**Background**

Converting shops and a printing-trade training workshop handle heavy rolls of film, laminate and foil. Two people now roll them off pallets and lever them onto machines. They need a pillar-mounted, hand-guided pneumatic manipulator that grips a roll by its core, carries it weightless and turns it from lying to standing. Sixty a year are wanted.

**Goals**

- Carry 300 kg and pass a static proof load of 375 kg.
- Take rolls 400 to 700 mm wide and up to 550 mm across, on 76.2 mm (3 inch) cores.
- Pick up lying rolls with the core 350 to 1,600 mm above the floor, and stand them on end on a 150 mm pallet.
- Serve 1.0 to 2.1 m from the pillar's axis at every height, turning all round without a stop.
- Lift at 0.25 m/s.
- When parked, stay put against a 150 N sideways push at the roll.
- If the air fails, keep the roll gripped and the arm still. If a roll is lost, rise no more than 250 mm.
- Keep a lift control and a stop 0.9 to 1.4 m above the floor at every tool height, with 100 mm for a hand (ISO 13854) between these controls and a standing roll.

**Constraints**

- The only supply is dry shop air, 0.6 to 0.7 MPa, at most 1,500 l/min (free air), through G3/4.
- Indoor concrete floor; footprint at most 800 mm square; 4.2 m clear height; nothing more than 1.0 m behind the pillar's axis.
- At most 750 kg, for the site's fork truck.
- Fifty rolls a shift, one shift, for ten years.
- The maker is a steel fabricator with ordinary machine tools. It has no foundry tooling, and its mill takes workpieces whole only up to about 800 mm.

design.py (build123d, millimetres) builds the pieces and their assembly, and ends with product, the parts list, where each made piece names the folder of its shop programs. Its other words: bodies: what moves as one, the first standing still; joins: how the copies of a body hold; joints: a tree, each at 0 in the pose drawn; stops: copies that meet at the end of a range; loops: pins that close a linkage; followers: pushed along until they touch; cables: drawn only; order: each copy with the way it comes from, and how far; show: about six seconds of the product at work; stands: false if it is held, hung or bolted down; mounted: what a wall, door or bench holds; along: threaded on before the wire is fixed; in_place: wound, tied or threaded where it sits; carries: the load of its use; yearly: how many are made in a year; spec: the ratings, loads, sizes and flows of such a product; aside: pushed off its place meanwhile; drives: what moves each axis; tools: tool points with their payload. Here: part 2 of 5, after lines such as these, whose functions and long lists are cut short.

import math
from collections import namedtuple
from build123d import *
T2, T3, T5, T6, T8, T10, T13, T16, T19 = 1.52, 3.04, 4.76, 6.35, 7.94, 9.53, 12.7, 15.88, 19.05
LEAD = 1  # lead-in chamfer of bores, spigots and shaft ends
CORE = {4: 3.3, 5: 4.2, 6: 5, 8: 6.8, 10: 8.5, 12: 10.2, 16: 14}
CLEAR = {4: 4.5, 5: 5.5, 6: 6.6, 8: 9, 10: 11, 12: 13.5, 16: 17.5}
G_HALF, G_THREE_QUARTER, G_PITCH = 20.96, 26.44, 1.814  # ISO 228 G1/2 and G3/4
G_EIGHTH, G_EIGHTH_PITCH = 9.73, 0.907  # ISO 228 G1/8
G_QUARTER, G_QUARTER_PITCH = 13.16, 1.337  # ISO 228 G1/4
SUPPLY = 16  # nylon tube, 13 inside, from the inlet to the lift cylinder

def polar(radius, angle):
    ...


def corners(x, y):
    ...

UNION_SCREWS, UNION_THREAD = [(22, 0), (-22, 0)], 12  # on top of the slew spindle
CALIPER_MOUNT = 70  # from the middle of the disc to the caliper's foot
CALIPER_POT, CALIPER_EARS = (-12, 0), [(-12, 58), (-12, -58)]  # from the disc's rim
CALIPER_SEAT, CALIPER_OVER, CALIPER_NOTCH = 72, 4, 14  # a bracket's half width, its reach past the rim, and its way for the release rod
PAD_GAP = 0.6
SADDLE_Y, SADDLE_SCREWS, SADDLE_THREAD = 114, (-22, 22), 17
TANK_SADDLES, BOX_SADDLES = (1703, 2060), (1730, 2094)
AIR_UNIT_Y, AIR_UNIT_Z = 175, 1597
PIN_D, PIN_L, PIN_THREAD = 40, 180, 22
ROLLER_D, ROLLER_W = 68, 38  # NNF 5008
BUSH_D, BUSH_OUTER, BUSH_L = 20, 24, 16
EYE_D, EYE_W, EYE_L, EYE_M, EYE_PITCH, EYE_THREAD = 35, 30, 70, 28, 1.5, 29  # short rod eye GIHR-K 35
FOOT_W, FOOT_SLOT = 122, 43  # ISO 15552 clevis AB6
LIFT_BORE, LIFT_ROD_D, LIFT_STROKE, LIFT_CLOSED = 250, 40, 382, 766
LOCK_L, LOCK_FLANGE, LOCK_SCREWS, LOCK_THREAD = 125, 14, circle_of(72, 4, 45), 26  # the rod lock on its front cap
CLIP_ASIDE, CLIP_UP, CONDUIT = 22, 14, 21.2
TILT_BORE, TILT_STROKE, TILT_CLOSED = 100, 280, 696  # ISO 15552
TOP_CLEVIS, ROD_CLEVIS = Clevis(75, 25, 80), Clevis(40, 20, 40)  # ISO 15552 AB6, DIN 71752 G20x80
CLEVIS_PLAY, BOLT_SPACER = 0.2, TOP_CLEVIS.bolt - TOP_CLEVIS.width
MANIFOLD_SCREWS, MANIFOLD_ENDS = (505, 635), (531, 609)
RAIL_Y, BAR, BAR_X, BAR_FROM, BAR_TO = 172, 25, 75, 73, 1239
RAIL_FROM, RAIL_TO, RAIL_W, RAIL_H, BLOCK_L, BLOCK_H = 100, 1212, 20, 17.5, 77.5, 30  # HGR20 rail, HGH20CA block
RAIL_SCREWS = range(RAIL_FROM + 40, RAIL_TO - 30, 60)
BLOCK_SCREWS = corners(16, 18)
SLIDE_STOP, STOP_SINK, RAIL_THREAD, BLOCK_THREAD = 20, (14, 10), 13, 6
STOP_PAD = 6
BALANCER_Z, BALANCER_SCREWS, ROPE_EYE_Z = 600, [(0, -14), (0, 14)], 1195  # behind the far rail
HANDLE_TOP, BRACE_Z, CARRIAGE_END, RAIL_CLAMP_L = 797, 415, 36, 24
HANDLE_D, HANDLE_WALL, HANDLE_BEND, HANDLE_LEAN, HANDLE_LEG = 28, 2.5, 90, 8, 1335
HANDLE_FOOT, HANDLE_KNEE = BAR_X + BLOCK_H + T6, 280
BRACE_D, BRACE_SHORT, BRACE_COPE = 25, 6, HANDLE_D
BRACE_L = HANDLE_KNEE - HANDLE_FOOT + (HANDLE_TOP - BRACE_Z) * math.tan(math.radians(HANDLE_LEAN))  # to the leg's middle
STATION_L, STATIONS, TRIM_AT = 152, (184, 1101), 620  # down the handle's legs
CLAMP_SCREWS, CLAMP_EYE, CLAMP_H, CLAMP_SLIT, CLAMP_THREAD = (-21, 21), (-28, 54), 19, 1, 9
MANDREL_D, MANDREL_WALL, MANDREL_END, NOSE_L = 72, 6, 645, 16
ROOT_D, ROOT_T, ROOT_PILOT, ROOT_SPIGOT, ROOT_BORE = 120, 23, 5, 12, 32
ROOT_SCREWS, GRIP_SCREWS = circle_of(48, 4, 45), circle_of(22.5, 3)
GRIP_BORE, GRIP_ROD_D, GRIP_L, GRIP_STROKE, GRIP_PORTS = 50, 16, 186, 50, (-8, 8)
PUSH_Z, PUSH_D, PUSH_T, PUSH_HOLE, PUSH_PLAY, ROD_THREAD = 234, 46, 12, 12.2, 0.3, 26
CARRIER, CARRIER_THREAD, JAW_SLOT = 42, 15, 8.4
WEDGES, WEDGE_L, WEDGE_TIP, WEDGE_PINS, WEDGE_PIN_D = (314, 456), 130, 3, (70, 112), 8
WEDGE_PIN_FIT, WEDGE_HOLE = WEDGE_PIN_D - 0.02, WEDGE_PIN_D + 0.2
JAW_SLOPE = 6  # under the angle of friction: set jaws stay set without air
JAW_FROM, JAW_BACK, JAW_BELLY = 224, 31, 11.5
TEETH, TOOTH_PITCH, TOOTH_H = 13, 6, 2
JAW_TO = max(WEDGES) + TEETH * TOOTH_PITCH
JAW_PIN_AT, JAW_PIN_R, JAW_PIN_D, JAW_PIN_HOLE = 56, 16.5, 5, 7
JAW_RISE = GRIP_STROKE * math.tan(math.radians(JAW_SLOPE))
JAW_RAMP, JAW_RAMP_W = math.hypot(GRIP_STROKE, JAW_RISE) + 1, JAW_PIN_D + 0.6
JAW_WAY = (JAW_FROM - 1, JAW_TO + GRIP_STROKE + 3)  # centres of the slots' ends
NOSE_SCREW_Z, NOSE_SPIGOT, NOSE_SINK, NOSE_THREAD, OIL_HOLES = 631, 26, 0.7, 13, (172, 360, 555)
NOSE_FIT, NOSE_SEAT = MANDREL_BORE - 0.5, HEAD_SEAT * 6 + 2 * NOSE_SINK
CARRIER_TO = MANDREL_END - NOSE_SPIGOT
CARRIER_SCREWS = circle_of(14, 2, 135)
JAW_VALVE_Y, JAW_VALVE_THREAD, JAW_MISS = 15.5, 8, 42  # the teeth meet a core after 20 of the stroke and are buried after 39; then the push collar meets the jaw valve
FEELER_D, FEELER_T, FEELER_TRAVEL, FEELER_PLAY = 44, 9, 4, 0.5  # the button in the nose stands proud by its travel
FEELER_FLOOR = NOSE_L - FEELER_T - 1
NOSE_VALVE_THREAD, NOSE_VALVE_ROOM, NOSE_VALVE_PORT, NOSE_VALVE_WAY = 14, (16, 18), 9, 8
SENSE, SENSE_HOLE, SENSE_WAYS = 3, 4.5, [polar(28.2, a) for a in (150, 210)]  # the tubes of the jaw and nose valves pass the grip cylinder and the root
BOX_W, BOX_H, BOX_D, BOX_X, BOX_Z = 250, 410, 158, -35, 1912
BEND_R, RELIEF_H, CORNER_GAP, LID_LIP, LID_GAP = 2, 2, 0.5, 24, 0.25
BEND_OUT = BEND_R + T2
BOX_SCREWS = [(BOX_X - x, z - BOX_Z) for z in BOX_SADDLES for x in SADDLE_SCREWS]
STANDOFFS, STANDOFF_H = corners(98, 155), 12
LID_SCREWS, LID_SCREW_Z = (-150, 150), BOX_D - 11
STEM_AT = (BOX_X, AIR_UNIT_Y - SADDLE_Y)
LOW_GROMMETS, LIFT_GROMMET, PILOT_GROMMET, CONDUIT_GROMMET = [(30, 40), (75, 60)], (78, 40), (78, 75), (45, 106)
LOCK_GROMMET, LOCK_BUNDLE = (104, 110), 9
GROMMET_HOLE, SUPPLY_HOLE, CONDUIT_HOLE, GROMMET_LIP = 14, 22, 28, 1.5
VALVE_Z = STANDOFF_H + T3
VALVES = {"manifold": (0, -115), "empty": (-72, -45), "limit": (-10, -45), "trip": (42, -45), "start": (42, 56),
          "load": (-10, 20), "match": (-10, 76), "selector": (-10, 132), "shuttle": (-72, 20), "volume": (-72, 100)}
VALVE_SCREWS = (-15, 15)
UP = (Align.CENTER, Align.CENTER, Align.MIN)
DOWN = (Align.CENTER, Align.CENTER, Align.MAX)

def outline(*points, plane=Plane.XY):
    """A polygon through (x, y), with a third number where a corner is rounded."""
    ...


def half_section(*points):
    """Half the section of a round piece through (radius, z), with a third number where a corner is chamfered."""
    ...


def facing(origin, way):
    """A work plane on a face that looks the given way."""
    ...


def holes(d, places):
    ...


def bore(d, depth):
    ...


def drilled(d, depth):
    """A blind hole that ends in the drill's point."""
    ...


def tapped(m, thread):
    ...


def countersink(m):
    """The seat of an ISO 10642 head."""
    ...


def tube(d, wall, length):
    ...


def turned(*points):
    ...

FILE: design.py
# The cylinder pushes two jaws toward the nose, up fixed wedges. A hanging roll drags them the same way, and so tightens its own grip.
# With friction 0.15 on the wedges the jaws press with 21 kN under 300 kg and 33 kN under twice that, which a core friction of 0.18 holds.
JAW_PIN_SEATS = [(side * JAW_PIN_R, z + JAW_PIN_AT) for z in WEDGES for side in (1, -1)]
JAW_RAMPS = [(z + JAW_PIN_AT - GRIP_STROKE / 2, JAW_PIN_R - JAW_RISE / 2) for z in WEDGES]
WEDGE_PIN_SEATS = [(0, z + along) for z in WEDGES for along in WEDGE_PINS]
NOSE_TURNS = range(0, 360, 90)
JAW_VALVE_SEAT = facing((0, JAW_VALVE_Y, min(WEDGES)), (0, 0, -1))
NOSE_LINE_SEAT = facing((0, -CARRIER / 2, CARRIER_TO - NOSE_VALVE_PORT), (0, -1, 0))


def nose_screw_seats(radius, z):
    return [facing((*polar(radius, a), z), (*polar(1, a), 0)) for a in NOSE_TURNS]


def wedge_rise(along):
    return WEDGE_TIP + along * math.tan(math.radians(JAW_SLOPE))


# Both ends of each face on which a jaw rides its wedge
JAW_BED = [[(z + along, wedge_rise(along) + 0.05) for along in (0, long)] for z, long in zip(WEDGES, (WEDGE_L + 1, JAW_TO - max(WEDGES)))]


def jaw_way(start, end):
    """Cuts the jaws' slot right through, along X."""
    with BuildSketch(Plane(origin=(0, 0, (start + end) / 2), x_dir=(0, 0, 1), z_dir=(1, 0, 0))) as slot:
        SlotCenterToCenter(end - start, JAW_SLOT)
    extrude(slot.sketch, MANDREL_D, both=True, mode=Mode.SUBTRACT)


def make_mandrel_tube():
    with BuildPart() as part:
        with Locations((0, 0, ROOT_T)):
            add(tube(MANDREL_D, MANDREL_WALL, MANDREL_END - ROOT_T))
        jaw_way(*JAW_WAY)
        with Locations(*[facing((x, 0, z), (0, 1, 0)) for x, z in JAW_PIN_SEATS]):
            Hole(JAW_PIN_HOLE / 2)  # the pins are drifted in and out through these
        with Locations(*[facing((0, 0, z), (0, 1, 0)) for z in OIL_HOLES]):
            Hole(2.5)
        with Locations(*nose_screw_seats(MANDREL_D / 2, NOSE_SCREW_Z)):
            bore(CLEAR[6], 2 * MANDREL_WALL)
            Cone(CLEAR[6] / 2, NOSE_SEAT / 2, (NOSE_SEAT - CLEAR[6]) / 2, align=DOWN, mode=Mode.SUBTRACT)
    return part.part


def make_mandrel_nose():
    """Takes the wedges' thrust into the tube. The nose valve screws into its back, and the button lies in its face."""
    r, hole, recess = NOSE_FIT / 2, CORE[10] / 2, (FEELER_D + FEELER_PLAY) / 2
    with BuildPart() as part:
        revolve(half_section((hole, -NOSE_SPIGOT), (r, -NOSE_SPIGOT, LEAD), (r, 0), (MANDREL_D / 2, 0), (MANDREL_D / 2, 4), (MANDREL_D / 2 - 7, NOSE_L, 2),
                             (recess, NOSE_L, 0.5), (recess, FEELER_FLOOR), (hole, FEELER_FLOOR)), Axis.Z)
        with Locations(facing((0, 0, -NOSE_SPIGOT), (0, 0, -1))):
            bore(10, NOSE_VALVE_THREAD)
        holes(CLEAR[6], CARRIER_SCREWS)
        with Locations(*[(x, y, FEELER_FLOOR) for x, y in CARRIER_SCREWS]):
            countersink(6)
        with Locations(*nose_screw_seats(r, NOSE_SCREW_Z - MANDREL_END)):
            tapped(6, NOSE_THREAD)
    return part.part


def make_nose_button():
    """Screwed on the nose valve's plunger. Once it is flush, the nose's rim takes the load."""
    return turned((2.5, 0), (FEELER_D / 2, 0, 0.5), (FEELER_D / 2, FEELER_T, 3), (2.5, FEELER_T))


def make_jaw_carrier():
    """Holds the wedges and guides the jaws; its corners bear in the mandrel's bore."""
    with BuildPart() as part:
        with Locations((0, 0, min(WEDGES))):
            Box(CARRIER, CARRIER, CARRIER_TO - min(WEDGES), align=UP)
        jaw_way(min(WEDGES), JAW_WAY[1])
        for d, places in ((JAW_PIN_D, JAW_PIN_SEATS), (WEDGE_PIN_FIT, WEDGE_PIN_SEATS)):
            with Locations(*[facing((x, 0, z), (0, 1, 0)) for x, z in places]):
                Hole(d / 2)
        with Locations(*[(x, y, CARRIER_TO) for x, y in CARRIER_SCREWS]):
            tapped(6, CARRIER_THREAD)
        with Locations((0, 0, CARRIER_TO)):
            drilled(*NOSE_VALVE_ROOM)
        with Locations(NOSE_LINE_SEAT):
            bore(NOSE_VALVE_WAY, CARRIER / 2)
        with Locations(JAW_VALVE_SEAT):
            tapped(5, JAW_VALVE_THREAD)
    return part.part


def make_wedge(stock=0.0):
    """Both jaws bear on it, so their thrusts cancel in it."""
    tip, heel = WEDGE_TIP + stock, wedge_rise(WEDGE_L) + stock
    with BuildPart() as part:
        extrude(outline((0, -tip), (WEDGE_L, -heel), (WEDGE_L, heel), (0, tip)), T8)
        holes(WEDGE_HOLE, [(x, 0) for x in WEDGE_PINS])
    return part.part


def make_push_collar():
    """The jaws' notches are free to rise on it, so the rod takes no side load."""
    return turned((PUSH_HOLE / 2, 0), (PUSH_D / 2, 0, 0.5), (PUSH_D / 2, PUSH_T, 0.5), (PUSH_HOLE / 2, PUSH_T))


def make_jaw(stock=0.0):
    """X along the mandrel toward the nose, Y outward. Each tooth's square flank looks to the root, against a roll that would slide off."""
    tip, notch = MANDREL_D / 2, PUSH_D / 2 + 0.5
    belly = [(JAW_FROM, JAW_BELLY), (PUSH_Z - PUSH_PLAY, JAW_BELLY), (PUSH_Z - PUSH_PLAY, notch, 0.5), (PUSH_Z + PUSH_T, notch, 0.5), (PUSH_Z + PUSH_T, JAW_BELLY), (min(WEDGES) - 16, JAW_BELLY, 5)]
    (tip_1, heel_1), (tip_2, heel_2) = ([(x, y - stock) for x, y in bed] for bed in JAW_BED)
    back = []
    for z in WEDGES:
        teeth = [p for k in range(TEETH) for p in ((z + k * TOOTH_PITCH, tip), (z + (k + 1) * TOOTH_PITCH, tip - TOOTH_H, 0.5))]
        back += [(z, JAW_BACK, 0.5), *teeth, (teeth[-1][0] + 8, JAW_BACK, 2)]
    with BuildPart() as part:
        extrude(outline(*belly, tip_1, (*heel_1, 0.5), tip_2, heel_2, *back[-2::-1], (JAW_FROM, JAW_BACK, 2)), T8)
        with BuildSketch():
            with Locations(*JAW_RAMPS):
                SlotCenterToCenter(JAW_RAMP, JAW_RAMP_W, rotation=JAW_SLOPE)  # the pins only draw the jaw in
        extrude(amount=T8, mode=Mode.SUBTRACT)
    return part.part


# ---------------------------------------------------------------- handle

def make_handle():
    """One bent loop; it starts and ends on the carriage plates, at x = 0."""
    knee = HANDLE_KNEE - HANDLE_FOOT
    dx, dz = polar(HANDLE_LEG, HANDLE_LEAN - 90)
    with BuildPart() as part:
        with BuildLine():
            FilletPolyline((0, -RAIL_Y, 0), (knee, -RAIL_Y, 0), (knee + dx, -RAIL_Y, dz), (knee + dx, 0, dz), radius=HANDLE_BEND)
        with BuildSketch(Plane(origin=(0, -RAIL_Y, 0), z_dir=(1, 0, 0))):
            Circle(HANDLE_D / 2)
            Circle(HANDLE_D / 2 - HANDLE_WALL, mode=Mode.SUBTRACT)
        sweep()
        mirror(about=Plane.XZ)
    return part.part


def make_handle_brace():
    """Along X, coped to the leaning leg."""
    with BuildPart() as part:
        add(tube(BRACE_D, HANDLE_WALL, BRACE_L - BRACE_SHORT), rotation=(0, 90, 0))
        with Locations(Pos(BRACE_L, 0, 0) * Rot(0, -HANDLE_LEAN, 0)):
            Hole(BRACE_COPE / 2)
    return part.part


CARRIAGE_SCREWS = [(y, z + dz) for z in (HANDLE_TOP, BRACE_Z) for y, dz in BLOCK_SCREWS]
CARRIAGE_TAPS = [(y, BALANCER_Z + dz) for y, dz in BALANCER_SCREWS]


def make_carriage_plate():
    low, high = BRACE_Z - CARRIAGE_END, HANDLE_TOP + CARRIAGE_END
    with BuildPart() as part:
        extrude(outline((-25, low, 4), (25, low, 4), (25, high, 4), (-25, high, 4)), T6)
        holes(CLEAR[5], CARRIAGE_SCREWS)
        holes(5, CARRIAGE_TAPS)
        holes(8, [(0, HANDLE_TOP), (0, BRACE_Z)])  # vents of the tubes
    return part.part


def make_clamp_foot():
    (x, y), split = CLAMP_EYE, -CLAMP_SLIT / 2
    with BuildPart() as part:
        extrude(outline((split, -28), (split, y + 12, 6), (x - 12, y + 12, 8), (x - 12, 0, 10), (-24, -28, 4)), T10)
        Hole(HANDLE_D / 2)
        holes(CLEAR[5], [CLAMP_EYE])
        with Locations(*[facing((split, y, T10 / 2), (1, 0, 0)) for y in CLAMP_SCREWS]):
            tapped(4, CLAMP_THREAD)
    return part.part


def make_clamp_cap():
    with BuildPart() as part:
        extrude(outline((CLAMP_SLIT / 2, -28), (CLAMP_H, -28, 2), (CLAMP_H, 28, 2), (CLAMP_SLIT / 2, 28)), T10)
        Hole(HANDLE_D / 2)
        with Locations(*[facing((CLAMP_H, y, T10 / 2), (1, 0, 0)) for y in CLAMP_SCREWS]):
            bore(CLEAR[4], CLAMP_H)
    return part.part


# ---------------------------------------------------------------- control box

def tray(w, h, deep):
    """Sheet with four walls bent up; above their reliefs the walls reach out to close the corners."""
    with BuildPart() as part:
        Box(w - 2 * BEND_OUT, h - 2 * BEND_OUT, T2, align=UP)
        between = w - 2 * (T2 + CORNER_GAP)
        for turn, out, along, reach in ((0, w, h, h), (90, h, w, between), (180, w, h, h), (270, h, w, between)):
            side = Plane(origin=(0, 0, 0), x_dir=(*polar(1, turn), 0), z_dir=(*polar(1, turn - 90), 0))
            with BuildSketch(side):
                with Locations((out / 2 - BEND_OUT, BEND_OUT)):
                    Circle(BEND_OUT)
                    Circle(BEND_R, mode=Mode.SUBTRACT)
                    Rectangle(BEND_OUT, BEND_OUT, align=(Align.MIN, Align.MAX), mode=Mode.INTERSECT)
                with Locations((out / 2, BEND_OUT)):
                    Rectangle(T2, RELIEF_H, align=(Align.MAX, Align.MIN))
            extrude(amount=along / 2 - BEND_OUT, both=True)
            with BuildSketch(side):
                with Locations((out / 2, BEND_OUT + RELIEF_H)):
                    Rectangle(T2, deep - BEND_OUT - RELIEF_H, align=(Align.MAX, Align.MIN))
            extrude(amount=reach / 2, both=True)
    return part.part


BOX_FLOOR_HOLES = [(G_HALF + 0.54, STEM_AT), *[(GROMMET_HOLE, at) for at in LOW_GROMMETS]]
BOX_ROOF_HOLES = [(GROMMET_HOLE, PILOT_GROMMET), (SUPPLY_HOLE, LIFT_GROMMET), (CONDUIT_HOLE, CONDUIT_GROMMET), (GROMMET_HOLE, LOCK_GROMMET)]
STANDOFF_HOLE, CLINCH_HOLE = 7.1, 6.4
LID_W, LID_H = BOX_W + 2 * (T2 + LID_GAP), BOX_H + 2 * (T2 + LID_GAP)
LID_FACE = BOX_D + BEND_OUT


def make_control_box():
    with BuildPart() as part:
        add(tray(BOX_W, BOX_H, BOX_D))
        holes(CLEAR[8], BOX_SCREWS)
        holes(STANDOFF_HOLE, STANDOFFS)
        for side, wall in ((-1, BOX_FLOOR_HOLES), (1, BOX_ROOF_HOLES)):
            for d, (x, z) in wall:
                with Locations(facing((x, side * BOX_H / 2, z), (0, side, 0))):
                    bore(d, T2)
        with Locations(*[facing((0, y, LID_SCREW_Z), (1, 0, 0)) for y in LID_SCREWS]):
            Hole(CLINCH_HOLE / 2)
    return part.part


def make_box_lid():
    with BuildPart() as part:
        add(tray(LID_W, LID_H, LID_LIP))
        with Locations(*[facing((0, y, LID_FACE - LID_SCREW_Z), (1, 0, 0)) for y in LID_SCREWS]):
            Hole(CLEAR[5] / 2)
    return part.part


def make_valve_plate():
    with BuildPart() as part:
        with BuildSketch():
            RectangleRounded(BOX_W - 30, 332, 5)
        extrude(amount=T3)
        holes(CLEAR[5], STANDOFFS + [(x + dx, y) for x, y in VALVES.values() for dx in VALVE_SCREWS])
    return part.part


# ---------------------------------------------------------------- standard parts

SOCKET = {4: (7, 3), 5: (8.5, 4), 6: (10, 5), 8: (13, 6), 10: (16, 8), 12: (18, 10), 16: (24, 14)}  # head, key
NUT = {12: (18, 10.8), 16: (24, 14.8)}  # across flats, height


def hexagon(across, height, z=0.0, mode=Mode.ADD):
    with BuildSketch(Plane.XY.offset(z)) as sketch:
        RegularPolygon(across / 2, 6, major_radius=False)
    extrude(sketch.sketch, height, mode=mode)


def make_socket_screw(m, length):
    """ISO 4762"""
    head, key = SOCKET[m]
    with BuildPart() as part:
        revolve(half_section((0, m), (head / 2, m, 0.08 * m), (head / 2, 0), (m / 2, 0), (m / 2, -length, 0.5), (0, -length)), Axis.Z)
        hexagon(key, 0.55 * m, 0.45 * m, Mode.SUBTRACT)
    return part.part


def make_countersunk_screw(m, length):
    """ISO 10642"""
    with BuildPart() as part:
        revolve(half_section((0, 0), (1.12 * m, 0), (m / 2, -0.62 * m), (m / 2, -length, 0.1 * m), (0, -length)), Axis.Z)
        hexagon(round(0.63 * m), -0.36 * m, 0, Mode.SUBTRACT)
    return part.part


def make_button_screw(m, length):
    """ISO 7380"""
    head, high = {5: 9.5, 8: 14}[m], 0.55 * m
    with BuildPart() as part:
        revolve(half_section((0, high), (0.4 * m, high), (0.4 * head, 0.55 * high), (head / 2, 0.15 * high), (head / 2, 0), (m / 2, 0), (m / 2, -length, 0.5), (0, -length)), Axis.Z)
        hexagon(round(0.63 * m), -0.3 * m, high, Mode.SUBTRACT)
    return part.part


def make_nut(m, nylon=False):
    """ISO 4032, or ISO 7040 with its nylon ring"""
    across, high = NUT[m]
    with BuildPart() as part:
        hexagon(across, high)
        revolve(half_section((0, 0), (0.58 * across, 0, 0.075 * across), (0.58 * across, high, 0.075 * across), (0, high)), Axis.Z, mode=Mode.INTERSECT)
        if nylon:
            Cylinder(11, 19.6, align=UP)
        Hole(m / 2)
    return part.part


def make_dowel(d, length):
    """ISO 8734"""
    return turned((0, 0), (d / 2, 0, d / 10), (d / 2, length, d / 10), (0, length))


def make_spring_pin(d, length):
    """ISO 8752, as it is when driven in"""
    return turned((0.3 * d, 0), (d / 2, 0, d / 10), (d / 2, length, d / 10), (0.3 * d, length))


def make_eye_bolt():
    """DIN 580 M8"""
    with BuildPart() as part:
        revolve(half_section((0, 6), (10, 6, 2), (10, 0), (4, 0), (4, -11, 0.5), (0, -11)), Axis.Z)
        with Locations((0, 0, 18)):
            Torus(14, 4, rotation=(90, 0, 0))
    return part.part


def make_grease_nipple():
    """DIN 71412 A, M6"""
    with BuildPart() as part:
        revolve(half_section((0, 10), (3.25, 10, 1.2), (3.25, 6.5), (2.2, 5.5), (2.2, 0), (3, 0), (3, -5.5, 0.5), (0, -5.5)), Axis.Z)
        hexagon(7, 3)
    return part.part


def make_buffer(b):
    return turned((0, b.high), (b.d / 2, b.high, LEAD), (b.d / 2, 0), (b.m / 2, 0), (b.m / 2, -b.stud, 0.5), (0, -b.stud))


def make_stop_pad(wide=BAR, high=SLIDE_STOP):
    with BuildPart() as part:
        Box(STOP_PAD, wide, high, align=UP)
    return part.part


def make_shoulder_screw(long):
    """ISO 7379, with a 20 mm shoulder"""
    with BuildPart() as part:
        revolve(half_section((0, 14), (15, 14, LEAD), (15, 0), (BUSH_D / 2 - 0.02, 0), (BUSH_D / 2 - 0.02, -long), (8, -long), (8, -long - 22, LEAD), (0, -long - 22)), Axis.Z)
        hexagon(10, -7, 14, Mode.SUBTRACT)
    return part.part


def make_anchor():
    """Stud, washer and nut."""
    with BuildPart() as part:
        revolve(half_section((0, -T16), (8, -T16), (8, 0), (15, 0), (15, 3), (8, 3), (8, 25, LEAD), (0, 25)), Axis.Z)
        hexagon(*NUT[16], 3)
    return part.part


def make_ring(inner, outer, long):
    return turned((inner / 2, 0), (outer / 2, 0, 0.5), (outer / 2, long, 0.5), (inner / 2, long))


def make_clinch_nut():
    return turned((2.5, -0.9), (CLINCH_HOLE / 2, -0.9), (CLINCH_HOLE / 2, 0), (4.35, 0), (4.35, 2), (2.5, 2))


def make_standoff():
    return tube(STANDOFF_HOLE, (STANDOFF_HOLE - 5) / 2, STANDOFF_H)


def make_grommet(hole, hose):
    r, lip, inner = hole / 2, hole / 2 + GROMMET_LIP, hose / 2 + 0.25
    return turned((inner, -2), (lip, -2, LEAD), (lip, 0), (r, 0), (r, T2), (lip, T2), (lip, T2 + 2, LEAD), (inner, T2 + 2))


def race(bearing, z):
    """Radius of a cup's raceway, z from its back face."""
    deep = (bearing.outer - bearing.d) / 2
    return bearing.outer / 2 - deep * (0.36 - 0.24 * z / bearing.cup)


def make_cup(b):
    return turned((race(b, 0), 0), (b.outer / 2, 0, LEAD), (b.outer / 2, b.cup), (race(b, b.cup), b.cup))


def make_cone(b):
    """Inner ring with its rollers and cage."""
    back = b.d / 2 + 0.22 * (b.outer - b.d)
    return turned((b.d / 2, 0), (race(b, 0) - 0.05, 0), (race(b, b.cup + 2) - 0.05, b.cup + 2), (back, b.width - 2), (back, b.width), (b.d / 2, b.width, LEAD))


def make_seal(unit):
    lip, outer, w = unit.collar_d / 2, unit.big.outer / 2, unit.seal_w
    return turned((outer, 0), (lip + 1, 0), (lip + 1, 3 - w), (lip, 2 - w), (lip, 1 - w), (lip + 3, 1 - w), (lip + 3, -2.5), (outer - 2.5, -2.5), (outer - 2.5, -w), (outer, -w, 0.5))


def make_lock_nut(unit):
    with BuildPart() as part:
        revolve(half_section((unit.small.d / 2, 0), (unit.nut_d / 2, 0, 3), (unit.nut_d / 2, -unit.nut_h, LEAD), (unit.small.d / 2, -unit.nut_h)), Axis.Z)
        with PolarLocations(unit.nut_d / 2, 4):
            Box(6, 8, 2 * unit.nut_h, mode=Mode.SUBTRACT)
    return part.part


def make_tab_washer(unit):
    """DIN 5406: its inner tab lies in the keyway, and one outer tab is bent into a slot of the nut."""
    tab, r = unit.tab, unit.small.d / 2
    with BuildPart() as part:
        with BuildSketch():
            Circle(tab.d / 2)
            Circle(r + 0.1, mode=Mode.SUBTRACT)
            with Locations((r + 1, 0)):
                Rectangle(tab.deep + 1, tab.key, align=(Align.MAX, Align.CENTER))
        extrude(amount=-tab.t)
        with Locations((*polar(unit.nut_d / 2 - 1, unit.grease[0]), 0)):
            Box(tab.t, 6, 6, align=DOWN, rotation=(0, 0, unit.grease[0]))
    return part.part


def make_roller_inner():
    return turned((PIN_D / 2, 0, 0.6), (27, 0), (27, ROLLER_W), (PIN_D / 2, ROLLER_W, 0.6))


def make_roller_outer():
    return turned((27.05, 0), (ROLLER_D / 2, 0, 0.6), (ROLLER_D / 2, ROLLER_W, 0.6), (27.05, ROLLER_W))


# ---------------------------------------------------------------- bought units

def nipple(plane, hose, long=12):
    """A push-in fitting, with the socket for its hose."""
    with Locations(plane):
        Cylinder(hose / 2 + 2.5, long, align=UP)
        with Locations((0, 0, long)):
            bore(hose + 0.2, long - 2)


def make_bulkhead():
    """Both sockets pass the tapped hole, so it unscrews outward with its tube."""
    with BuildPart() as part:
        Cylinder(G_THREE_QUARTER / 2, 18, align=DOWN)
        hexagon(32, 8)
        Cylinder(11.5, 26, align=UP)
        Hole(SUPPLY / 2 + 0.1)
    return part.part


UNION_TOP, UNION_END, UNION_BORE = 62, -34, 13


def make_union_body():
    """Screwed on top of the slew spindle."""
    socket = SUPPLY / 2 + 0.1
    with BuildPart() as part:
        revolve(half_section((10.05, 0), (28, 0), (28, 6), (16, 6), (16, UNION_TOP, LEAD), (socket, UNION_TOP), (socket, UNION_TOP - 20), (UNION_BORE / 2, UNION_TOP - 20), (UNION_BORE / 2, 30),
                             (10.05, 30), (10.05, 12), (13, 12), (13, 8), (10.05, 8)), Axis.Z)
        holes(CLEAR[5], UNION_SCREWS)
    return part.part


def make_union_stem():
    """Hangs by its bearing collar in the spindle's bore; the stiff supply tube keeps it from turning."""
    socket = SUPPLY / 2 + 0.1
    return turned((UNION_BORE / 2, 30), (10, 30), (10, 12), (12.9, 12), (12.9, 8), (10, 8), (10, 0), (12.5, 0), (12.5, UNION_END, LEAD), (socket, UNION_END), (socket, UNION_END + 20), (UNION_BORE / 2, UNION_END + 20))


CALIPER_PORT, CALIPER_PAD, CALIPER_THREAD = (22, 10, 59), (20, 72), 20
CALIPER_GUIDE = (20, 24, 56)  # diameter of a column, and the ends of the ear that slides on it


def make_caliper_carrier():
    """The origin is on the disc's rim. Screwed to the bracket, with two columns for the body to float on."""
    d, low, _ = CALIPER_GUIDE
    with BuildPart() as part:
        with Locations((*CALIPER_POT, CALIPER_MOUNT)):
            Box(d + 6, 2 * CALIPER_SEAT, 10, align=DOWN)
            bore(10.4, 10)
        with Locations(*[(*at, low) for at in CALIPER_EARS]):
            Cylinder(d / 2, CALIPER_MOUNT - low, align=UP)
            Cylinder(d / 2 + 3, 4, align=DOWN)
        with Locations(*[(*at, CALIPER_MOUNT) for at in CALIPER_EARS]):
            bore(10, CALIPER_THREAD)
    return part.part


def make_caliper():
    """The pot stands between the disc and the bracket."""
    # It holds disc springs and a second piston in tandem
    x, (d, low, high) = CALIPER_POT[0], CALIPER_GUIDE
    with BuildPart() as part:
        extrude(outline((-23, -18), (30, -18, 8), (30, 26), (-23, 26), (-23, 10), (3, 10), (3, -9), (-23, -9), plane=Plane.XZ), 40, both=True)
        with Locations((x, 0, low)):
            Cylinder(44, 59 - low, align=UP)
        with BuildSketch(Plane.XY.offset(low)):
            with Locations(CALIPER_POT):
                SlotCenterToCenter(2 * CALIPER_EARS[0][1], d + 12, rotation=90)
        extrude(amount=high - low)
        with Locations(facing((17, 40, -4), (0, 1, 0))):
            Cone(12, 4, 55, align=UP)  # silencer of the quick exhaust
        with Locations(*[(*at, high) for at in CALIPER_EARS]):
            bore(d + 0.1, high - low)
        with Locations((x, 0, 54)):
            bore(80, 24)
            bore(16, 45)
        with Locations((x, 0, 59)):
            bore(10.2, 5)
        nipple(facing(CALIPER_PORT, (0, 0, 1)), 8)
    return part.part


def make_caliper_pad():
    with BuildPart() as part:
        with Locations((CALIPER_POT[0], 0, -T8 / 2 - PAD_GAP)):
            Box(*CALIPER_PAD, 9 - T8 / 2 - PAD_GAP, align=DOWN)
    return part.part


def make_caliper_piston():
    """Pad, piston and the rod by which the brake is freed without air."""
    with BuildPart() as part:
        with Locations((CALIPER_POT[0], 0, T8 / 2 + PAD_GAP)):
            Box(*CALIPER_PAD, 10 - T8 / 2 - PAD_GAP, align=UP)
        with Locations(CALIPER_POT):
            add(turned((0, 10), (7.95, 10), (7.95, 46), (39.95, 46), (39.95, 54), (5, 54), (5, 100), (3.5, 104), (3.5, 128, LEAD), (0, 128)))
    return part.part


def eye_fork(width, slot, radius, throat, foot):
    """Two ears round a pin along Y at the origin, standing on z = throat."""
    extrude(outline((-radius, -radius, radius - 1), (radius, -radius, radius - 1), (foot, throat), (-foot, throat), plane=Plane.XZ), width / 2, both=True)
    with Locations((0, 0, throat)):
        Box(4 * foot, slot, 4 * throat, align=DOWN, mode=Mode.SUBTRACT)


LIFT_CAP, LIFT_SQUARE, LIFT_PISTON, LIFT_NECK_D, LIFT_NECK = 40, 270, 40, 75, 12
LIFT_CAPS = (60, 60 + LIFT_CAP + LIFT_PISTON + LIFT_STROKE)
LIFT_FACE = LIFT_CAPS[1] + LIFT_CAP
# Rod side, cap side, the rod side's two gauge ports, and the cap side's
LIFT_PORTS = [facing((0, LIFT_SQUARE / 2, LIFT_FACE - LIFT_CAP / 2), (0, 1, 0)), facing((-LIFT_SQUARE / 2, 0, LIFT_CAPS[0] + LIFT_CAP / 2), (-1, 0, 0)),
              *[facing((x, LIFT_SQUARE / 2, LIFT_FACE - LIFT_CAP / 2), (0, 1, 0)) for x in (-70, 70)], facing((0, LIFT_SQUARE / 2, LIFT_CAPS[0] + LIFT_CAP / 2), (0, 1, 0))]
LIFT_PORT_SIZES, PORT_THREAD = (G_THREE_QUARTER, G_THREE_QUARTER, G_EIGHTH, G_EIGHTH, G_EIGHTH), 16


def make_lift_frame():
    """Rear clevis, both end caps and the tie rods, from the foot pin."""
    with BuildPart() as part:
        eye_fork(FOOT_W, FOOT_SLOT, 32, 49, 70)
        with Locations((0, 0, 49)):
            Box(240, 240, LIFT_CAPS[0] - 49, align=UP)
        with BuildSketch(*[Plane.XY.offset(z) for z in LIFT_CAPS]):
            RectangleRounded(LIFT_SQUARE, LIFT_SQUARE, 25)
        extrude(amount=LIFT_CAP)
        with Locations(*[(x, y, LIFT_CAPS[0]) for x, y in corners(110, 110)]):
            Cylinder(10, LIFT_FACE - LIFT_CAPS[0] + 14, align=UP)
        with Locations((0, 0, LIFT_FACE)):
            Cylinder(LIFT_NECK_D / 2, LIFT_NECK, align=UP)
            with Locations(*LOCK_SCREWS):
                bore(12, LOCK_THREAD)
        with Locations((0, 0, LIFT_FACE + LIFT_NECK)):
            bore(LIFT_ROD_D + 0.1, LIFT_NECK + LIFT_CAP)
        for port, d, passage, inward in zip(LIFT_PORTS, LIFT_PORT_SIZES, (18, 18, 5, 5, 5), (-1, 1, -1, -1, 1)):
            with Locations(port):
                bore(d, PORT_THREAD)
                bore(passage, 70)
            with Locations(facing(port.origin - port.z_dir * 60 + (0, 0, inward * LIFT_CAP / 2), (0, 0, inward))):
                bore(passage, LIFT_CAP / 2)
        with Locations(Plane.XZ):
            Hole(EYE_D / 2)
    return part.part


def make_lift_barrel():
    return tube(LIFT_BORE + 10, 5, LIFT_CAPS[1] - LIFT_CAPS[0] - LIFT_CAP)


def make_lift_rod():
    """Piston and rod, from the eye's pin."""
    low = LIFT_CAPS[0] + LIFT_CAP - LIFT_CLOSED
    return turned((0, low), (LIFT_BORE / 2 - 0.05, low), (LIFT_BORE / 2 - 0.05, low + LIFT_PISTON), (LIFT_ROD_D / 2, low + LIFT_PISTON), (LIFT_ROD_D / 2, -EYE_L, LEAD),
                  (EYE_M / 2, -EYE_L), (EYE_M / 2, EYE_THREAD - EYE_L, LEAD), (0, EYE_THREAD - EYE_L))


def make_lift_eye():
    with BuildPart() as part:
        Cylinder(39, 24, rotation=(90, 0, 0))
        Cylinder(24, EYE_W, rotation=(90, 0, 0))
        revolve(half_section((0, -24), (11, -24), (20, -40), (20, -EYE_L), (0, -EYE_L)), Axis.Z)
        with Locations((24, 0, -EYE_L)):
            Box(20, 28, 24, align=UP)  # the ears that clamp its thread
        with Locations(facing((0, 0, -EYE_L), (0, 0, -1))):
            bore(EYE_M, EYE_THREAD + 3)
        with Locations(Plane.XZ):
            Hole(EYE_D / 2)
    return part.part


# Sockets along the lock's port block: release line in and out, run air to the blocking valve, in, and back to the control box
LOCK_PORTS, LOCK_PORT_Y, LOCK_PORT_Z = (-24, -12, 0, 12, 24), 80, 44

def make_rod_lock():
    """Springs set two opposed wedge collets, and the rod's own force draws one tighter. Air frees them only when the rod is near balance."""
    rod, pilot = LIFT_ROD_D / 2 + 0.1, LIFT_NECK_D / 2 + 0.05
    with BuildPart() as part:
        revolve(half_section((pilot, 0, LEAD), (85, 0), (85, LOCK_FLANGE, LEAD), (60, LOCK_FLANGE), (60, 62, 3), (45, 62), (45, LOCK_L, 3), (rod, LOCK_L),
                             (rod, LIFT_NECK + 1, LEAD), (pilot, LIFT_NECK + 1)), Axis.Z)
        holes(CLEAR[12], LOCK_SCREWS)
        with Locations(facing((0, LOCK_PORT_Y, LOCK_PORT_Z), (0, 1, 0))):
            Box(24, 64, 32, align=DOWN)
        for x in LOCK_PORTS:
            nipple(facing((x, LOCK_PORT_Y, LOCK_PORT_Z), (0, 1, 0)), 4, 8)
    return part.part


OVERSPEED_L, BLOCKING_SIDE, BLOCKING_Z, RELAY_INLET, RELAY_PILOT = 45, 22, 30, (31, 0, 43), (31, 38, 43)


def make_overspeed_valve():
    with BuildPart() as part:
        Cylinder(G_THREE_QUARTER / 2, 12, align=DOWN)
        hexagon(36, OVERSPEED_L)
        with Locations((0, 0, OVERSPEED_L)):
            bore(G_THREE_QUARTER, PORT_THREAD)
        Hole(9)
    return part.part


def make_breather():
    with BuildPart() as part:
        revolve(half_section((0, -12), (G_THREE_QUARTER / 2, -12), (G_THREE_QUARTER / 2, 0), (14, 0), (12, 30, 2), (0, 30)), Axis.Z)
        hexagon(30, 6)
    return part.part


def make_blocking_valve():
    """The relay screws into its side."""
    with BuildPart() as part:
        Cylinder(G_THREE_QUARTER / 2, 12, align=DOWN)
        hexagon(32, 8)
        with Locations((0, 0, BLOCKING_Z)):
            Box(2 * BLOCKING_SIDE, 2 * BLOCKING_SIDE, 2 * BLOCKING_SIDE)
        with Locations(facing((0, BLOCKING_SIDE, BLOCKING_Z), (0, 1, 0))):
            bore(G_HALF, PORT_THREAD)
        nipple(facing((0, -BLOCKING_SIDE, BLOCKING_Z), (0, -1, 0)), 4, 8)
    return part.part


def make_relay_valve():
    """From its outlet's stem."""
    with BuildPart() as part:
        Cylinder(G_HALF / 2, 12, align=DOWN)
        hexagon(27, 12)
        with Locations((0, 0, RELAY_INLET[2])):
            Box(62, 48, 62)
        with Locations(facing((0, 24, RELAY_INLET[2]), (0, 1, 0))):
            add(turned((0, 0), (34, 0), (34, 22, 8), (0, 22)))
        nipple(facing(RELAY_INLET, (1, 0, 0)), SUPPLY, 18)
        nipple(facing((RELAY_PILOT[0] - 4, *RELAY_PILOT[1:]), (1, 0, 0)), 6, 16)
    return part.part


def cartridge(d, long):
    """The body of a round 3/2 valve, with two 4 mm sockets in its end."""
    hexagon(d + 1, 10)
    Cylinder(d / 2, long, align=UP)
    with Locations(*[(0, y, long) for y in (-4, 4)]):
        bore(4.2, 10)


SET_DOWN_L, RUNAWAY_L, RESTRICTOR_L, ROLL_VALVE_L = 50, 50, 22, 70
BLEED_L, BLEED_PORT = 16, 9  # the small valves in the mandrel


def make_set_down_valve():
    with BuildPart() as part:
        cartridge(23, SET_DOWN_L)
        Cylinder(G_EIGHTH / 2, 8, align=DOWN)
    return part.part


def make_runaway_valve():
    """Its diaphragm feels the pressure that builds in the cap side once the overspeed valve there has shut."""
    with BuildPart() as part:
        cartridge(23, RUNAWAY_L)
        with Locations((0, 0, 16)):
            Cylinder(25, 14, align=UP)
        Cylinder(G_EIGHTH / 2, 8, align=DOWN)
    return part.part


def make_restrictor():
    with BuildPart() as part:
        Cylinder(G_EIGHTH / 2, 8, align=DOWN)
        hexagon(13, 10)
        nipple(Plane.XY.offset(10), 4, RESTRICTOR_L - 10)
    return part.part


def make_jaw_valve():
    """Screwed into the jaw carrier's end; its socket looks along -X."""
    with BuildPart() as part:
        revolve(half_section((0, -6), (2.5, -6, 0.5), (2.5, 0), (4.5, 0), (4.5, BLEED_L), (0, BLEED_L)), Axis.Z)
        nipple(facing((-2, 0, BLEED_PORT), (-1, 0, 0)), SENSE, 8)
        with Locations((0, 0, BLEED_L)):
            bore(4.1, BLEED_L - 1)
    return part.part


def make_jaw_valve_plunger():
    low, tip = 1 + GRIP_STROKE - JAW_MISS, min(WEDGES) - PUSH_Z - PUSH_T - JAW_MISS
    return turned((0, low + 1), (2, low + 1), (2, tip, 0.5), (0, tip))


def make_nose_valve():
    """Screwed into the nose's back; its socket looks along -Y."""
    with BuildPart() as part:
        revolve(half_section((0, -BLEED_L), (6.4, -BLEED_L, 0.5), (6.4, 0), (5, 0), (5, 10, 0.5), (0, 10)), Axis.Z)
        hexagon(13, -4)
        with Locations(facing((0, -6.4, -NOSE_VALVE_PORT), (0, -1, 0))):
            bore(SENSE + 0.2, 7)
        with Locations((0, 0, 10)):
            bore(6.1, 10 + FEELER_TRAVEL)
    return part.part


FEELER_Z = NOSE_SPIGOT + NOSE_L + FEELER_TRAVEL - FEELER_T  # from the nose valve's seat to the button's back


def make_nose_valve_plunger():
    end = FEELER_Z + FEELER_T - 1
    return turned((0, 0), (3, 0), (3, FEELER_Z - 8), (4, FEELER_Z - 8), (4, FEELER_Z), (2.5, FEELER_Z), (2.5, end, 0.5), (0, end))


def make_roll_valve():
    """The roll's end pushes its plunger in; a bare core passes inside it."""
    with BuildPart() as part:
        cartridge(18, ROLL_VALVE_L)
        revolve(half_section((0, 0), (8, 0), (8, 2 - T16), (4, 2 - T16), (4, -T16 - 62, 2), (0, -T16 - 62)), Axis.Z)
    return part.part


TILT_CAPS, TILT_CAP, TILT_FACE, TILT_PISTON = (41, 414), 45, 459, 48
TILT_PORTS, TILT_VALVE, TILT_VALVE_Y = (61, 436), 16, 63


def make_tilt_barrel():
    """Tube, end caps and tie rods, from the top pin; the ports carry piloted check valves with flow regulators."""
    with BuildPart() as part:
        with BuildSketch(*[Plane.XY.offset(z) for z in TILT_CAPS]):
            RectangleRounded(110, 110, 10)
        extrude(amount=TILT_CAP)
        with Locations((0, 0, TILT_CAPS[0])):
            Cylinder(TILT_BORE / 2 + 3, TILT_FACE - TILT_CAPS[0], align=UP)
            with Locations(*corners(44.5, 44.5)):
                Cylinder(4.5, TILT_FACE - TILT_CAPS[0], align=UP)
        with Locations((0, 0, TILT_FACE)):
            Cylinder(24, 28, align=UP)
        with Locations((0, 0, TILT_CAPS[1])):
            bore(TILT_BORE, TILT_STROKE + TILT_PISTON)
        with Locations((0, 0, TILT_FACE + 28)):
            bore(25.1, 28 + TILT_CAP)
        for z, way in zip(TILT_PORTS, (1, -1)):
            with Locations((0, TILT_VALVE_Y, z)):
                Box(TILT_VALVE, TILT_VALVE, TILT_VALVE)
            nipple(facing((0, 64, z + 8 * way), (0, 0, way)), 8)
        with Locations((0, TILT_VALVE_Y, TILT_PORTS[1] + TILT_VALVE)):  # the rod side's inlet regulator and its needle
            Box(TILT_VALVE, TILT_VALVE, TILT_VALVE)
            Cylinder(4, 20, align=UP)
    return part.part


def make_tilt_clevis():
    with BuildPart() as part:
        eye_fork(TOP_CLEVIS.width, TOP_CLEVIS.slot + CLEVIS_PLAY, 22, 32, 45)
        with BuildSketch(Plane.XY.offset(TILT_CAPS[0])):
            RectangleRounded(108, 108, 10)
        extrude(amount=32 - TILT_CAPS[0])
        with Locations(Plane.XZ):
            Hole(BUSH_D / 2)
    return part.part


def make_tilt_rod():
    """Piston, rod and lock nut, from the clevis pin."""
    low = TILT_CAPS[0] + TILT_CAP - TILT_CLOSED
    with BuildPart() as part:
        revolve(half_section((0, low), (TILT_BORE / 2 - 0.05, low), (TILT_BORE / 2 - 0.05, low + TILT_PISTON), (12.5, low + TILT_PISTON), (12.5, -120), (10, -120), (10, -90), (0, -90)), Axis.Z)
        hexagon(30, -10, -120)
    return part.part


def make_rod_clevis():
    with BuildPart() as part:
        extrude(outline((-20, 20, 19), (-20, -120), (20, -120), (20, 20, 19), plane=Plane.XZ), ROD_CLEVIS.width / 2, both=True)
        with Locations((0, 0, -80)):
            Box(50, ROD_CLEVIS.slot + CLEVIS_PLAY, 110, align=UP, mode=Mode.SUBTRACT)
        with Locations((0, 0, -80)):
            bore(20, 40)
        with Locations(Plane.XZ):
            Hole(BUSH_D / 2)
    return part.part


GRIP_CHAMBERS, GRIP_PISTON, GRIP_SHOULDER = (20, 100), 14, PUSH_Z - ROOT_T - ROOT_SPIGOT
GRIP_ELBOW_L = 61


def make_grip_barrel():
    """From its rear face, which has both ports: two chambers in line, and two sensor grooves along the outside."""
    with BuildPart() as part:
        Cylinder(28.5, GRIP_L, align=UP)
        holes(SENSE + 0.4, SENSE_WAYS)
        with Locations(*[(0, 0, z + GRIP_PISTON + GRIP_STROKE) for z in GRIP_CHAMBERS]):
            bore(GRIP_BORE, GRIP_PISTON + GRIP_STROKE)
        with Locations((0, 0, GRIP_L)):
            bore(GRIP_ROD_D + 0.1, GRIP_L - GRIP_CHAMBERS[0])
        with Locations(*[facing((x, y, 0), (0, 0, -1)) for x, y in GRIP_SCREWS]):
            bore(5, 14)
        with Locations(*[facing((0, y, 0), (0, 0, -1)) for y in GRIP_PORTS]):
            bore(G_EIGHTH, 10)
    return part.part


def make_grip_rod():
    rod, piston, end = GRIP_ROD_D / 2, GRIP_BORE / 2 - 0.05, GRIP_SHOULDER + ROD_THREAD
    pistons = [p for z in GRIP_CHAMBERS for p in ((rod, z), (piston, z), (piston, z + GRIP_PISTON), (rod, z + GRIP_PISTON))]
    return turned((0, GRIP_CHAMBERS[0]), *pistons[1:], (rod, GRIP_SHOULDER), (6, GRIP_SHOULDER), (6, end, LEAD), (0, end))


def make_grip_elbow():
    """Its long stem brings hexagon and socket out behind the root; the socket looks along -X."""
    with BuildPart() as part:
        revolve(half_section((0, 7), (G_EIGHTH / 2, 7), (G_EIGHTH / 2, 0), (5.75, 0), (5.75, -GRIP_ELBOW_L - 6, LEAD), (0, -GRIP_ELBOW_L - 6)), Axis.Z)
        hexagon(12, 8, 7 - GRIP_ELBOW_L)
        nipple(facing((-4, 0, -GRIP_ELBOW_L), (-1, 0, 0)), 6, 14)
    return part.part


def make_rail():
    with BuildPart() as part:
        side = [(RAIL_W / 2, 0), (RAIL_W / 2, 6), (7.5, 9), (7.5, 11), (RAIL_W / 2, 13.5), (RAIL_W / 2, RAIL_H)]
        extrude(outline(*side, *[(-y, z) for y, z in side[::-1]], plane=Plane.YZ.offset(RAIL_FROM)), RAIL_TO - RAIL_FROM)
        with Locations(*[(x, 0, RAIL_H) for x in RAIL_SCREWS]):
            CounterBoreHole(3, 4.75, 8.5)
    return part.part


def rail_runner(long):
    """A block that grips the rail's waist."""
    with Locations((0, 0, BLOCK_H)):
        Box(long, 44, BLOCK_H - 4.6, align=DOWN)
    side = [(10.05, 0), (10.05, 6.05), (7.55, 9.05), (7.55, 10.95), (10.05, 13.45), (10.05, RAIL_H + 0.5)]
    extrude(outline(*side, *[(-y, z) for y, z in side[::-1]], plane=Plane.YZ), long, both=True, mode=Mode.SUBTRACT)


def make_rail_block():
    with BuildPart() as part:
        rail_runner(BLOCK_L)
        with Locations(*[(x, y, BLOCK_H) for y, x in BLOCK_SCREWS]):
            bore(5, BLOCK_THREAD)
            bore(CORE[5], BLOCK_THREAD + 2)
    return part.part


def make_rail_clamp():
    with BuildPart() as part:
        rail_runner(RAIL_CLAMP_L)
    return part.part


def make_clamp_lever():
    with BuildPart() as part:
        Cylinder(10, 22, align=UP)
        extrude(outline((0, -8), (0, 8), (-120, 11, 9), (-120, -11, 9), plane=Plane.XY.offset(12)), 10)
    return part.part


BALANCER_ROPE = (33, 58, -BLOCK_H - BAR / 2)


def make_balancer():
    """Its foot lies on the carriage plate and its drum outside the rail."""
    with BuildPart() as part:
        with Locations((10, 0, T6)):
            Box(44, 46, 5, align=UP)
        with Locations(facing((27, 0, -20), (1, 0, 0))):
            add(turned((0, 0), (55, 0, 3), (55, 44, 6), (0, 44)))
        with Locations(facing(BALANCER_ROPE, (0, 1, 0))):
            Cylinder(5, 15, align=DOWN)
            bore(3.2, 12)
        with Locations(*[(x, y, T6 + 5) for x, y in BALANCER_SCREWS]):
            bore(CLEAR[5], 5)
    return part.part


TANK_R, TANK_GAUGE = 66, (-15, 1835)


def make_reservoir():
    """Three litres, with its strap on -x, a relief valve on top and a drain cock beneath."""
    low, high = TANK_SADDLES
    with BuildPart() as part:
        revolve(outline((0, 1716), (TANK_R, 1726, 16), (TANK_R, 2026, 16), (0, 2040), plane=Plane.XZ), Axis.Z)
        with Locations((-69, 0, (low + high) / 2)):
            Box(8, 66, high - low + 24)
        revolve(outline((0, 1721), (62, 1731, 12), (62, 2022, 12), (0, 2035), plane=Plane.XZ), Axis.Z, mode=Mode.SUBTRACT)
        revolve(half_section((0, 2036), (14, 2036), (14, 2056), (8, 2060), (8, 2080), (0, 2080)), Axis.Z)
        revolve(half_section((0, 1720), (11, 1720), (11, 1676), (6, 1672), (6, 1660), (0, 1660)), Axis.Z)
        nipple(facing((0, -8, 1685), (0, -1, 0)), 8)
        with Locations(*[facing((-65, y, z), (1, 0, 0)) for y in SADDLE_SCREWS for z in TANK_SADDLES]):
            bore(CLEAR[8], 8)
    return part.part


STEM_TOP = BOX_Z - BOX_H / 2 - AIR_UNIT_Z


def make_air_unit():
    """Filter regulator with its bowl below, the shut-off valve on +y, and an outlet stem through the control box's floor."""
    with BuildPart() as part:
        with BuildSketch(Plane.XY.offset(-32)):
            RectangleRounded(60, 60, 8)
        extrude(amount=64)
        revolve(half_section((0, STEM_TOP + 16), (G_HALF / 2, STEM_TOP + 16), (G_HALF / 2, STEM_TOP), (20, STEM_TOP), (20, 55), (13, 50), (13, 0), (24, -32), (24, -88, 10), (5, -88), (5, -100), (0, -100)), Axis.Z)
        with Locations(facing((0, 30, 0), (0, 1, 0))):
            Box(44, 44, 48, align=UP)
            Cylinder(10, 70, align=UP)
            with Locations((0, 0, 62)):
                Cone(24, 16, 42, align=UP)
        nipple(facing((0, -30, 0), (0, -1, 0)), SUPPLY)
        with Locations((0, 0, STEM_TOP + 16)):
            bore(SUPPLY + 0.2, 14)
    return part.part


def make_gauge(d):
    return turned((0, 0), (d / 7, 0), (d / 7, 6), (d / 2, 6, 2), (d / 2, 26, 2), (d / 2 - 4, 26), (d / 2 - 4, 24), (0, 24))


def make_stem_nut():
    with BuildPart() as part:
        hexagon(27, 7)
        Hole(G_HALF / 2)
    return part.part


PORT_Z = 25


def valve(w, h, high, *ports):
    """A valve's body on its mounting face, with two tapped holes beneath; each port is a hose size, a place and a way."""
    Box(w, h, high, align=UP)
    with Locations(*[facing((x, 0, 0), (0, 0, -1)) for x in VALVE_SCREWS]):
        bore(5, 10)
    for hose, x, y, way in ports:
        nipple(facing((x, y, PORT_Z), (*polar(1, way), 0)), hose, 8)


MANIFOLD_H, MANIFOLD_TOOL = 60, 30


def make_air_manifold():
    """The trip valve's port lies ahead of the non-return valve; all the other outlets lie behind it."""
    with BuildPart() as part:
        outlets = [(d, VALVES[name][0], 15, 90) for d, name in ((6, "empty"), (6, "limit"), (4, "trip"))]
        valve(180, 30, MANIFOLD_H, *outlets, (SUPPLY, LIFT_GROMMET[0], 15, 90), (8, LOW_GROMMETS[0][0], -15, -90))
        nipple(facing((BOX_X, -15, STEM_AT[1] - VALVE_Z), (0, -1, 0)), SUPPLY, 8)
        with Locations((MANIFOLD_TOOL, 0, MANIFOLD_H)):
            bore(G_QUARTER, PORT_THREAD)
    return part.part


DUMP_OUTLET, DUMP_PILOT = (0, 18, 46), (18, 0, 46)


def make_dump_valve():
    """Screwed into the manifold. Without run air it shuts the tool's supply off and vents it."""
    with BuildPart() as part:
        Cylinder(G_QUARTER / 2, 10, align=DOWN)
        hexagon(19, 10)
        with Locations((0, 0, 10)):
            Box(36, 36, 50, align=UP)
        with Locations(facing((0, -18, 28), (0, -1, 0))):
            Cylinder(8, 16, align=UP)  # silencer
        nipple(facing(DUMP_OUTLET, (0, 1, 0)), 8, 8)
        nipple(facing(DUMP_PILOT, (1, 0, 0)), 4, 8)
    return part.part


def make_regulator():
    with BuildPart() as part:
        valve(50, 50, 50, (6, 0, -25, -90), (6, 0, 25, 90))
        revolve(half_section((0, 50), (23, 50), (23, 72), (9, 88), (9, 98), (19, 98), (19, 116, 3), (0, 116)), Axis.Z)
    return part.part


PILOT_H, PILOTS, PILOTED_L = 54, (-11, 11), 28


def make_piloted_valve(hose):
    """The body of the load, match, selector and start valves: inlet and outlet in line, and two 4 mm sockets on top."""
    with BuildPart() as part:
        valve(44, PILOTED_L, 36, (hose, 0, -PILOTED_L / 2, -90), (hose, 0, PILOTED_L / 2, 90))
        for x in PILOTS:
            with Locations((x, 0, PILOT_H)):
                Cylinder(10, 18, align=DOWN)
            nipple(facing((x, 0, PILOT_H), (0, 0, 1)), 4, 8)
    return part.part


def make_trip_valve():
    with BuildPart() as part:
        valve(44, 50, 40, (4, 0, -25, -90), (4, 0, 25, 90))
        revolve(half_section((0, 40), (16, 40), (16, 66, 3), (5, 66), (5, 78), (0, 78)), Axis.Z)
    return part.part


def make_shuttle_valve():
    with BuildPart() as part:
        valve(44, 26, 36, (6, 0, -13, -90), (6, 0, 13, 90))
        nipple(facing((0, 0, 36), (0, 0, 1)), 6, 8)
    return part.part


def make_pilot_volume():
    with BuildPart() as part:
        valve(44, 20, 14, (6, 0, -40, -90), (6, 0, 40, 90))
        with Locations((0, 0, PORT_Z + 6)):
            Cylinder(21, 80, rotation=(90, 0, 0))
    return part.part


TOOL_PORTS = (545, 562, 579, 596)
RIBBON_PORTS, TOOL_CONDUIT, GRIP_LINES, ROLL_LINES = [(11, 15), (-11, 15)], (0, 41), [(8, 20), (-8, 20)], [(6, 36), (-6, 36)]
SENSE_LINES = [(0, 48), (17, 10)]


def make_tool_manifold():
    """Tilt and grip valves with their interlocks; X runs up the post, +Y points to the cylinders."""
    low, high = MANIFOLD_ENDS
    with BuildPart() as part:
        with Locations(((low + high) / 2, 0, 0)):
            Box(high - low + 68, 44, 5, align=UP)
            Box(high - low, 44, 56, align=UP)
        holes(CLEAR[5], [(x, 0) for x in MANIFOLD_SCREWS])
        for d, places in ((CONDUIT, [TOOL_CONDUIT]), (14, RIBBON_PORTS)):
            for at in places:
                nipple(facing((high, *at), (1, 0, 0)), d, 10)
        for d, places in ((6, GRIP_LINES), (4, ROLL_LINES), (SENSE, SENSE_LINES)):
            for at in places:
                nipple(facing((low, *at), (-1, 0, 0)), d, 8)
        for x in TOOL_PORTS:
            nipple(facing((x, 22, 12), (0, 1, 0)), 8, 8)
    return part.part


STATION_BUTTONS, STATION_PORT = (-38, 38), (CLAMP_EYE[0] - 20, CLAMP_EYE[1] + 22)
GLAND_L, GLAND_BORE = 34, 18.4
GLAND_END = STATION_L / 2 + GLAND_L


def make_button_box():
    """In the clamp's coordinates, about the middle of its length; the buttons face +x."""
    x, y = CLAMP_EYE
    with BuildPart() as part:
        with BuildSketch():
            with Locations((x + 2, y)):
                RectangleRounded(62, 72, 5)
        extrude(amount=STATION_L / 2, both=True)
        with Locations(facing((x, y, STATION_L / 2), (0, 0, 1)), facing((x, y, -STATION_L / 2), (0, 0, -1))):
            bore(5, 10)
        for end in (1, -1):
            nipple(facing((*STATION_PORT, end * STATION_L / 2), (0, 0, end)), 14, 10)
    return part.part


def make_button(d, high):
    return turned((0, 0), (14, 0), (14, 8, LEAD), (8, 8), (8, high - 10), (d / 2, high - 10), (d / 2, high, 3), (0, high))


def make_toggle():
    return turned((0, 0), (14, 0), (14, 8, LEAD), (3, 8), (4, 44, 2), (0, 44))


def make_trim_regulator():
    """Sets the grip pressure; it hangs under a clamp foot."""
    with BuildPart() as part:
        Box(40, 40, 46, align=DOWN)
        bore(5, 10)
        with Locations(facing((0, -20, -24), (0, -1, 0))):
            Cylinder(17, 28, align=UP)
        with Locations(facing((20, 0, -24), (1, 0, 0))):
            Cylinder(19, 22, align=UP)
        for y in (-5, 5):
            nipple(facing((-20, y, -24), (-1, 0, 0)), 4, 8)
    return part.part


def make_cable_tie(hose):
    """Drawn tight round a hose along Z, its tail cut off."""
    with BuildPart() as part:
        Cylinder(hose / 2 + 1.3, 7.6)
        with Locations((hose / 2 + 4, 0, 0)):
            Box(7, 8, 11)
        Hole(hose / 2 - 0.2)
    return part.part


def make_hose_gland():
    """Stretched over a button box's 19 mm socket, it keeps the bundle from kinking."""
    return turned((GLAND_BORE / 2, 0, LEAD), (14, 0), (14, 14), (9, GLAND_L), (7.1, GLAND_L), (7.1, 10), (GLAND_BORE / 2, 10))


def make_conduit_clip():
    """About its screw; the conduit runs along X."""
    with BuildPart() as part:
        with BuildSketch(Plane.YZ):
            with Locations((CLIP_ASIDE, CLIP_UP)):
                Circle(CLIP_UP)
                Rectangle(5, 24, align=(Align.CENTER, Align.MIN))
            with Locations((-7, 0)):
                Rectangle(CLIP_ASIDE + 7, 4, align=(Align.MIN, Align.MIN))
            with Locations((CLIP_ASIDE, CLIP_UP)):
                Circle(CONDUIT / 2 + 0.3, mode=Mode.SUBTRACT)
        extrude(amount=7, both=True)
        with Locations((0, 0, 4)):
            bore(CLEAR[5], 4)
    return part.part



FLIP = Rot(180, 0, 0)
SIDES = (1, -1)


def edgewise(y, t):
    """Stands a plate on edge about the plane at y: its x stays, its y points up."""
    return Pos(0, y + t / 2, 0) * Rot(90, 0, 0)


def spokes(frame, t, angles):
    return [frame * Rot(0, 0, a) * edgewise(0, t) for a in angles]
